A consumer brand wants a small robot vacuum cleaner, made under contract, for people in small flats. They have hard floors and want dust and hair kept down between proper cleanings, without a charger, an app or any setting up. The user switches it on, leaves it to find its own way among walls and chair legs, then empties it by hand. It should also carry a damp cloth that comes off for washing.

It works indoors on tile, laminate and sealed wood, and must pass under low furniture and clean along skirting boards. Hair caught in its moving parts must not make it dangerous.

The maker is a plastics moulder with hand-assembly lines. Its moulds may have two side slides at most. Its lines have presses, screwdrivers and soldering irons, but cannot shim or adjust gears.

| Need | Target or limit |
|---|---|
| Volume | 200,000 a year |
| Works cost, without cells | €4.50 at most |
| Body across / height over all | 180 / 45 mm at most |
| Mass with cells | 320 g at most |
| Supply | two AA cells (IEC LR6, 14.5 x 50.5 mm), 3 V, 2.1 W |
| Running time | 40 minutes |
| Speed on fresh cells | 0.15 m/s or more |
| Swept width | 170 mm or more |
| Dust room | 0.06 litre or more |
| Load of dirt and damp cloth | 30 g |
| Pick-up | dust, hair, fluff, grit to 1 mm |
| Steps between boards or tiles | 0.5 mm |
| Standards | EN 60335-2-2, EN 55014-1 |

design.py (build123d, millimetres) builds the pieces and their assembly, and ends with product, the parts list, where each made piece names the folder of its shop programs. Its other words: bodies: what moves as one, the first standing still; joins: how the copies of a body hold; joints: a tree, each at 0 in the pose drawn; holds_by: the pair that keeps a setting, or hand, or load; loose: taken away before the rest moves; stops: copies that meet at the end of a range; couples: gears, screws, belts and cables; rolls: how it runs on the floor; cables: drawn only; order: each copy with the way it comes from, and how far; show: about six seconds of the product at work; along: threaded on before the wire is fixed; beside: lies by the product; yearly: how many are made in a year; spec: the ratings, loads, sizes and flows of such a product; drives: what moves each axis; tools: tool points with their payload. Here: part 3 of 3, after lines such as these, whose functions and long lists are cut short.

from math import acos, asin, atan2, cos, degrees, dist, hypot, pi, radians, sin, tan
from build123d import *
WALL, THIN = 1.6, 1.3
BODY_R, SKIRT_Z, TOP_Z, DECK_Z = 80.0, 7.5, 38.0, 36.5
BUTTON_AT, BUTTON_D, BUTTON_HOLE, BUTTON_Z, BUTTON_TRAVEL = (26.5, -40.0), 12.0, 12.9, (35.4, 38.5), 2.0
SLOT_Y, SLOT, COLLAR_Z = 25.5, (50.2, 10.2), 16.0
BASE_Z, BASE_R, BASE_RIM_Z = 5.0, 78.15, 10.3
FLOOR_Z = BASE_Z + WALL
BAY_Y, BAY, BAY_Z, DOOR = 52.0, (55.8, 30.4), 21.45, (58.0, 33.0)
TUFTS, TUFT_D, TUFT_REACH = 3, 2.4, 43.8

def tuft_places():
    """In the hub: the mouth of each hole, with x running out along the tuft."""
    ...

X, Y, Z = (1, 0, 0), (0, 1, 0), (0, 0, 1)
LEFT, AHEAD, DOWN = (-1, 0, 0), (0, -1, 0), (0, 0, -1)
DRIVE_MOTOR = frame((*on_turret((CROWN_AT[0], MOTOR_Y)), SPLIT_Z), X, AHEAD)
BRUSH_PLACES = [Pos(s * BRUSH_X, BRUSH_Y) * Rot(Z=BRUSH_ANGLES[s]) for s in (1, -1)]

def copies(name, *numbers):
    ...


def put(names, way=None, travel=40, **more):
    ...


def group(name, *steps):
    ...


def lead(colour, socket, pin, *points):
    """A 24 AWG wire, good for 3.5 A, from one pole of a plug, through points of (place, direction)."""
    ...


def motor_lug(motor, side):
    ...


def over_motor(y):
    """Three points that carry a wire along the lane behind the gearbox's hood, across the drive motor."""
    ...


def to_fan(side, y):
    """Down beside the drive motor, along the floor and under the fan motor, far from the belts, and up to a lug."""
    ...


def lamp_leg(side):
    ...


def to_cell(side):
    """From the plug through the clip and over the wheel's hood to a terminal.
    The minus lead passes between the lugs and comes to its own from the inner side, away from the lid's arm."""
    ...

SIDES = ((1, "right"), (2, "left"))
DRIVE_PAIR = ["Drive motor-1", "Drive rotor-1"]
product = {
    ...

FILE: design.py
    # Supply: one rail of 3 V from two AA cells in series, 0.7 A running, 2.5 A at most as both motors start; cell plug 3 A.
    # The latching switch is the only stop. It carries no motor current, but works two MOSFETs of 5.7 A in the minus lead;
    # they lie back to back, so that nothing runs on cells put in the wrong way round.
    # Drive motor: plug 1 (2 A), 0.35 A running and 1.25 A jammed, behind its own resettable fuse that holds 0.5 A and trips by 1.0.
    # Fan motor: plug 2, likewise. Lamp: plug 3, through 220 ohms.
    # There is no brake, encoder or sensor, and no wire enters the turret.
    "cables": [
        lead("red", "cells", 0, *to_cell(-1)),
        lead("black", "cells", 1, *to_cell(1)),
        lead("red", "drive", 0, ((25.0, -12.5, 30.2), (-1, 0.5, 0.2)), (motor_lug(DRIVE_MOTOR, 1), LEFT)),
        lead("black", "drive", 1, *over_motor(-16.2), ((-2.2, -13.0, 31.6), (0, 1, -0.3)), (motor_lug(DRIVE_MOTOR, -1), X)),
        lead("red", "fan", 0, *to_fan(-1, -17.6)),
        lead("black", "fan", 1, *to_fan(1, -19.0)),
        lead("red", "lamp", 0, *over_motor(-20.4), ((-8.0, -24.0, 32.4), (-1, -0.6, -0.1)), ((-16.5, -28.8, 30.2), (-1, -0.1, -0.1)), lamp_leg(1)),
        lead("black", "lamp", 1, *over_motor(-21.8), ((-8.0, -25.6, 32.4), (-1, -0.6, -0.1)), ((-18.5, -30.4, 31.0), (-1, -0.2, -0.1)), lamp_leg(-1)),
    ],
    "order": [
        put("Base-1"), put("Door insert-1", DOWN),
        group("drive",
              put("Gearbox case-1"), put(copies("Gear pin", 1, 2), Z), put("Crown gear-1", Z), put("Middle gear-1", Z),
              # The output gear is pressed on in the open case, with an anvil under the shaft's head
              group("shaft", put("Main shaft-1"), put("Mitre gear-1", Z), put("Turret-1", Z)), put("@shaft", DOWN), put("Output gear-1", Z),
              group("drive motor", put(DRIVE_PAIR), put("Motor pinion-1", AHEAD), put("Capacitor-1", Y)), put("@drive motor", Z),
              put("Gearbox cover-1", Z), put(copies("Screw", 7, 8, 9), Z),
              put("Take-off gear-1", Z), put("Take-off gear-2", Z), put("Idler pin-1", Z),
              group("axle", put("Axle-1"), put("Mitre gear-2", X), put("Drive wheel-1", X), put("Drive wheel-2", LEFT), put("Tyre-1", X), put("Tyre-2", LEFT)),
              put("@axle", DOWN), put("Turret cap-1", DOWN)),
        put("@drive", Z), put(copies("Screw", 10, 11, 12), Z),
        group("board", put("Board-1"), put(["Switch-1", "Switch plunger-1"], Z), put([*copies("Socket", 1, 2, 3), "Cell socket-1"], Z)),
        put("@board", Z), put(copies("Screw", 17, 18), Z),
        put(copies("Brush spindle", 1, 2), Z),
        *[step for n, side in SIDES for step in (group(f"{side} wheel", put(f"Rear pin-{n}"), put(f"Rear wheel-{n}", X)), put(f"@{side} wheel", DOWN))],
        put("Nozzle-1", Z), put("Terminal-1", DOWN),
        group("minus contact", put("Terminal-2"), put("Contact spring-2", LEFT)), put("@minus contact", DOWN),
        group("link", put("Link plate-1"), put("Contact spring-1", X)), put("@link", DOWN),
        group("fan", put("Fan housing-1"), put(["Fan motor-1", "Fan rotor-1"], AHEAD), put("Capacitor-2", AHEAD), put("Impeller-1", Y), put("Fan cover-1", Y),
              put(copies("Screw", 13, 14), AHEAD), put("Fan gasket-1", Y), put("Lamp-1", Z)),
        put("@fan", Z), put(copies("Screw", 15, 16), Z),
        put([*copies("Plug", 1, 2, 3), "Cell plug-1"], Z), put("Button-1", Z),
        put(copies("Belt", 1, 2), in_place="wound"),  # closed loops, stretched over the pulleys from above
        put("Shell-1", Z, 50), put(copies("Screw", *range(1, 7)), DOWN), put("Trim disc-1", Z),
        group("bin", put("Bin-1"), put("Inlet flap-1", Z), group("filter", put("Filter frame-1"), put("Filter cloth-1", Y)), put("@filter", Z)), put("@bin", Z),
        put(copies("Cell", 1, 2), DOWN),
        put("Battery door-1", path=[[-2.5, 0, 0], [0, 0, -20]], turn={"at": (DOOR[0] / 2, BAY_Y, FLOOR_Z), "axis": Y, "angle": -5}),
        put("Door screw-1", DOWN), put(copies("Hook tape", 1, 2), DOWN), put("Mop pad-1", DOWN),
        *[step for n, side in SIDES for step in (
            group(f"{side} brush", put(f"Brush hub-{n}"),
                  *[put(f"Tuft-{TUFTS * (n - 1) + k + 1}", tuple(Plane(BRUSH_PLACES[n - 1] * root).x_dir), 15) for k, root in enumerate(tuft_places())]),
            put(f"@{side} brush", DOWN))],
        put("Lid-1", Z),
    ],
    "beside": ["Lid-1"],
    "show": [
        {"move": {"button": BUTTON_TRAVEL}, "seconds": 0.4},
        {"light": True, "seconds": 0.2},
        {"move": {"main shaft": -1080, "axle": 1080, "fan": 7200}, "seconds": 2, "steady": True},
        {"move": {"main shaft": -1440, "fan": 10800}, "seconds": 1, "steady": True},
        {"move": {"main shaft": -2520, "axle": 2160, "fan": 18000}, "seconds": 2, "steady": True},
        {"move": {"button": 0}, "seconds": 0.4},
    ],
    "spec": {"grams": 285, "volts": 3, "watts": 2.1, "run_hours": 0.67,
             # With the lid on, the air goes through nozzle, bin, cloth and fan into the housing, and out at the back.
             "flows": [{"of": "air", "in": (0, SLOT_Y, BASE_Z), "out": (0, BODY_R - WALL / 2, SKIRT_Z + 8), "bore": 2}]},
}
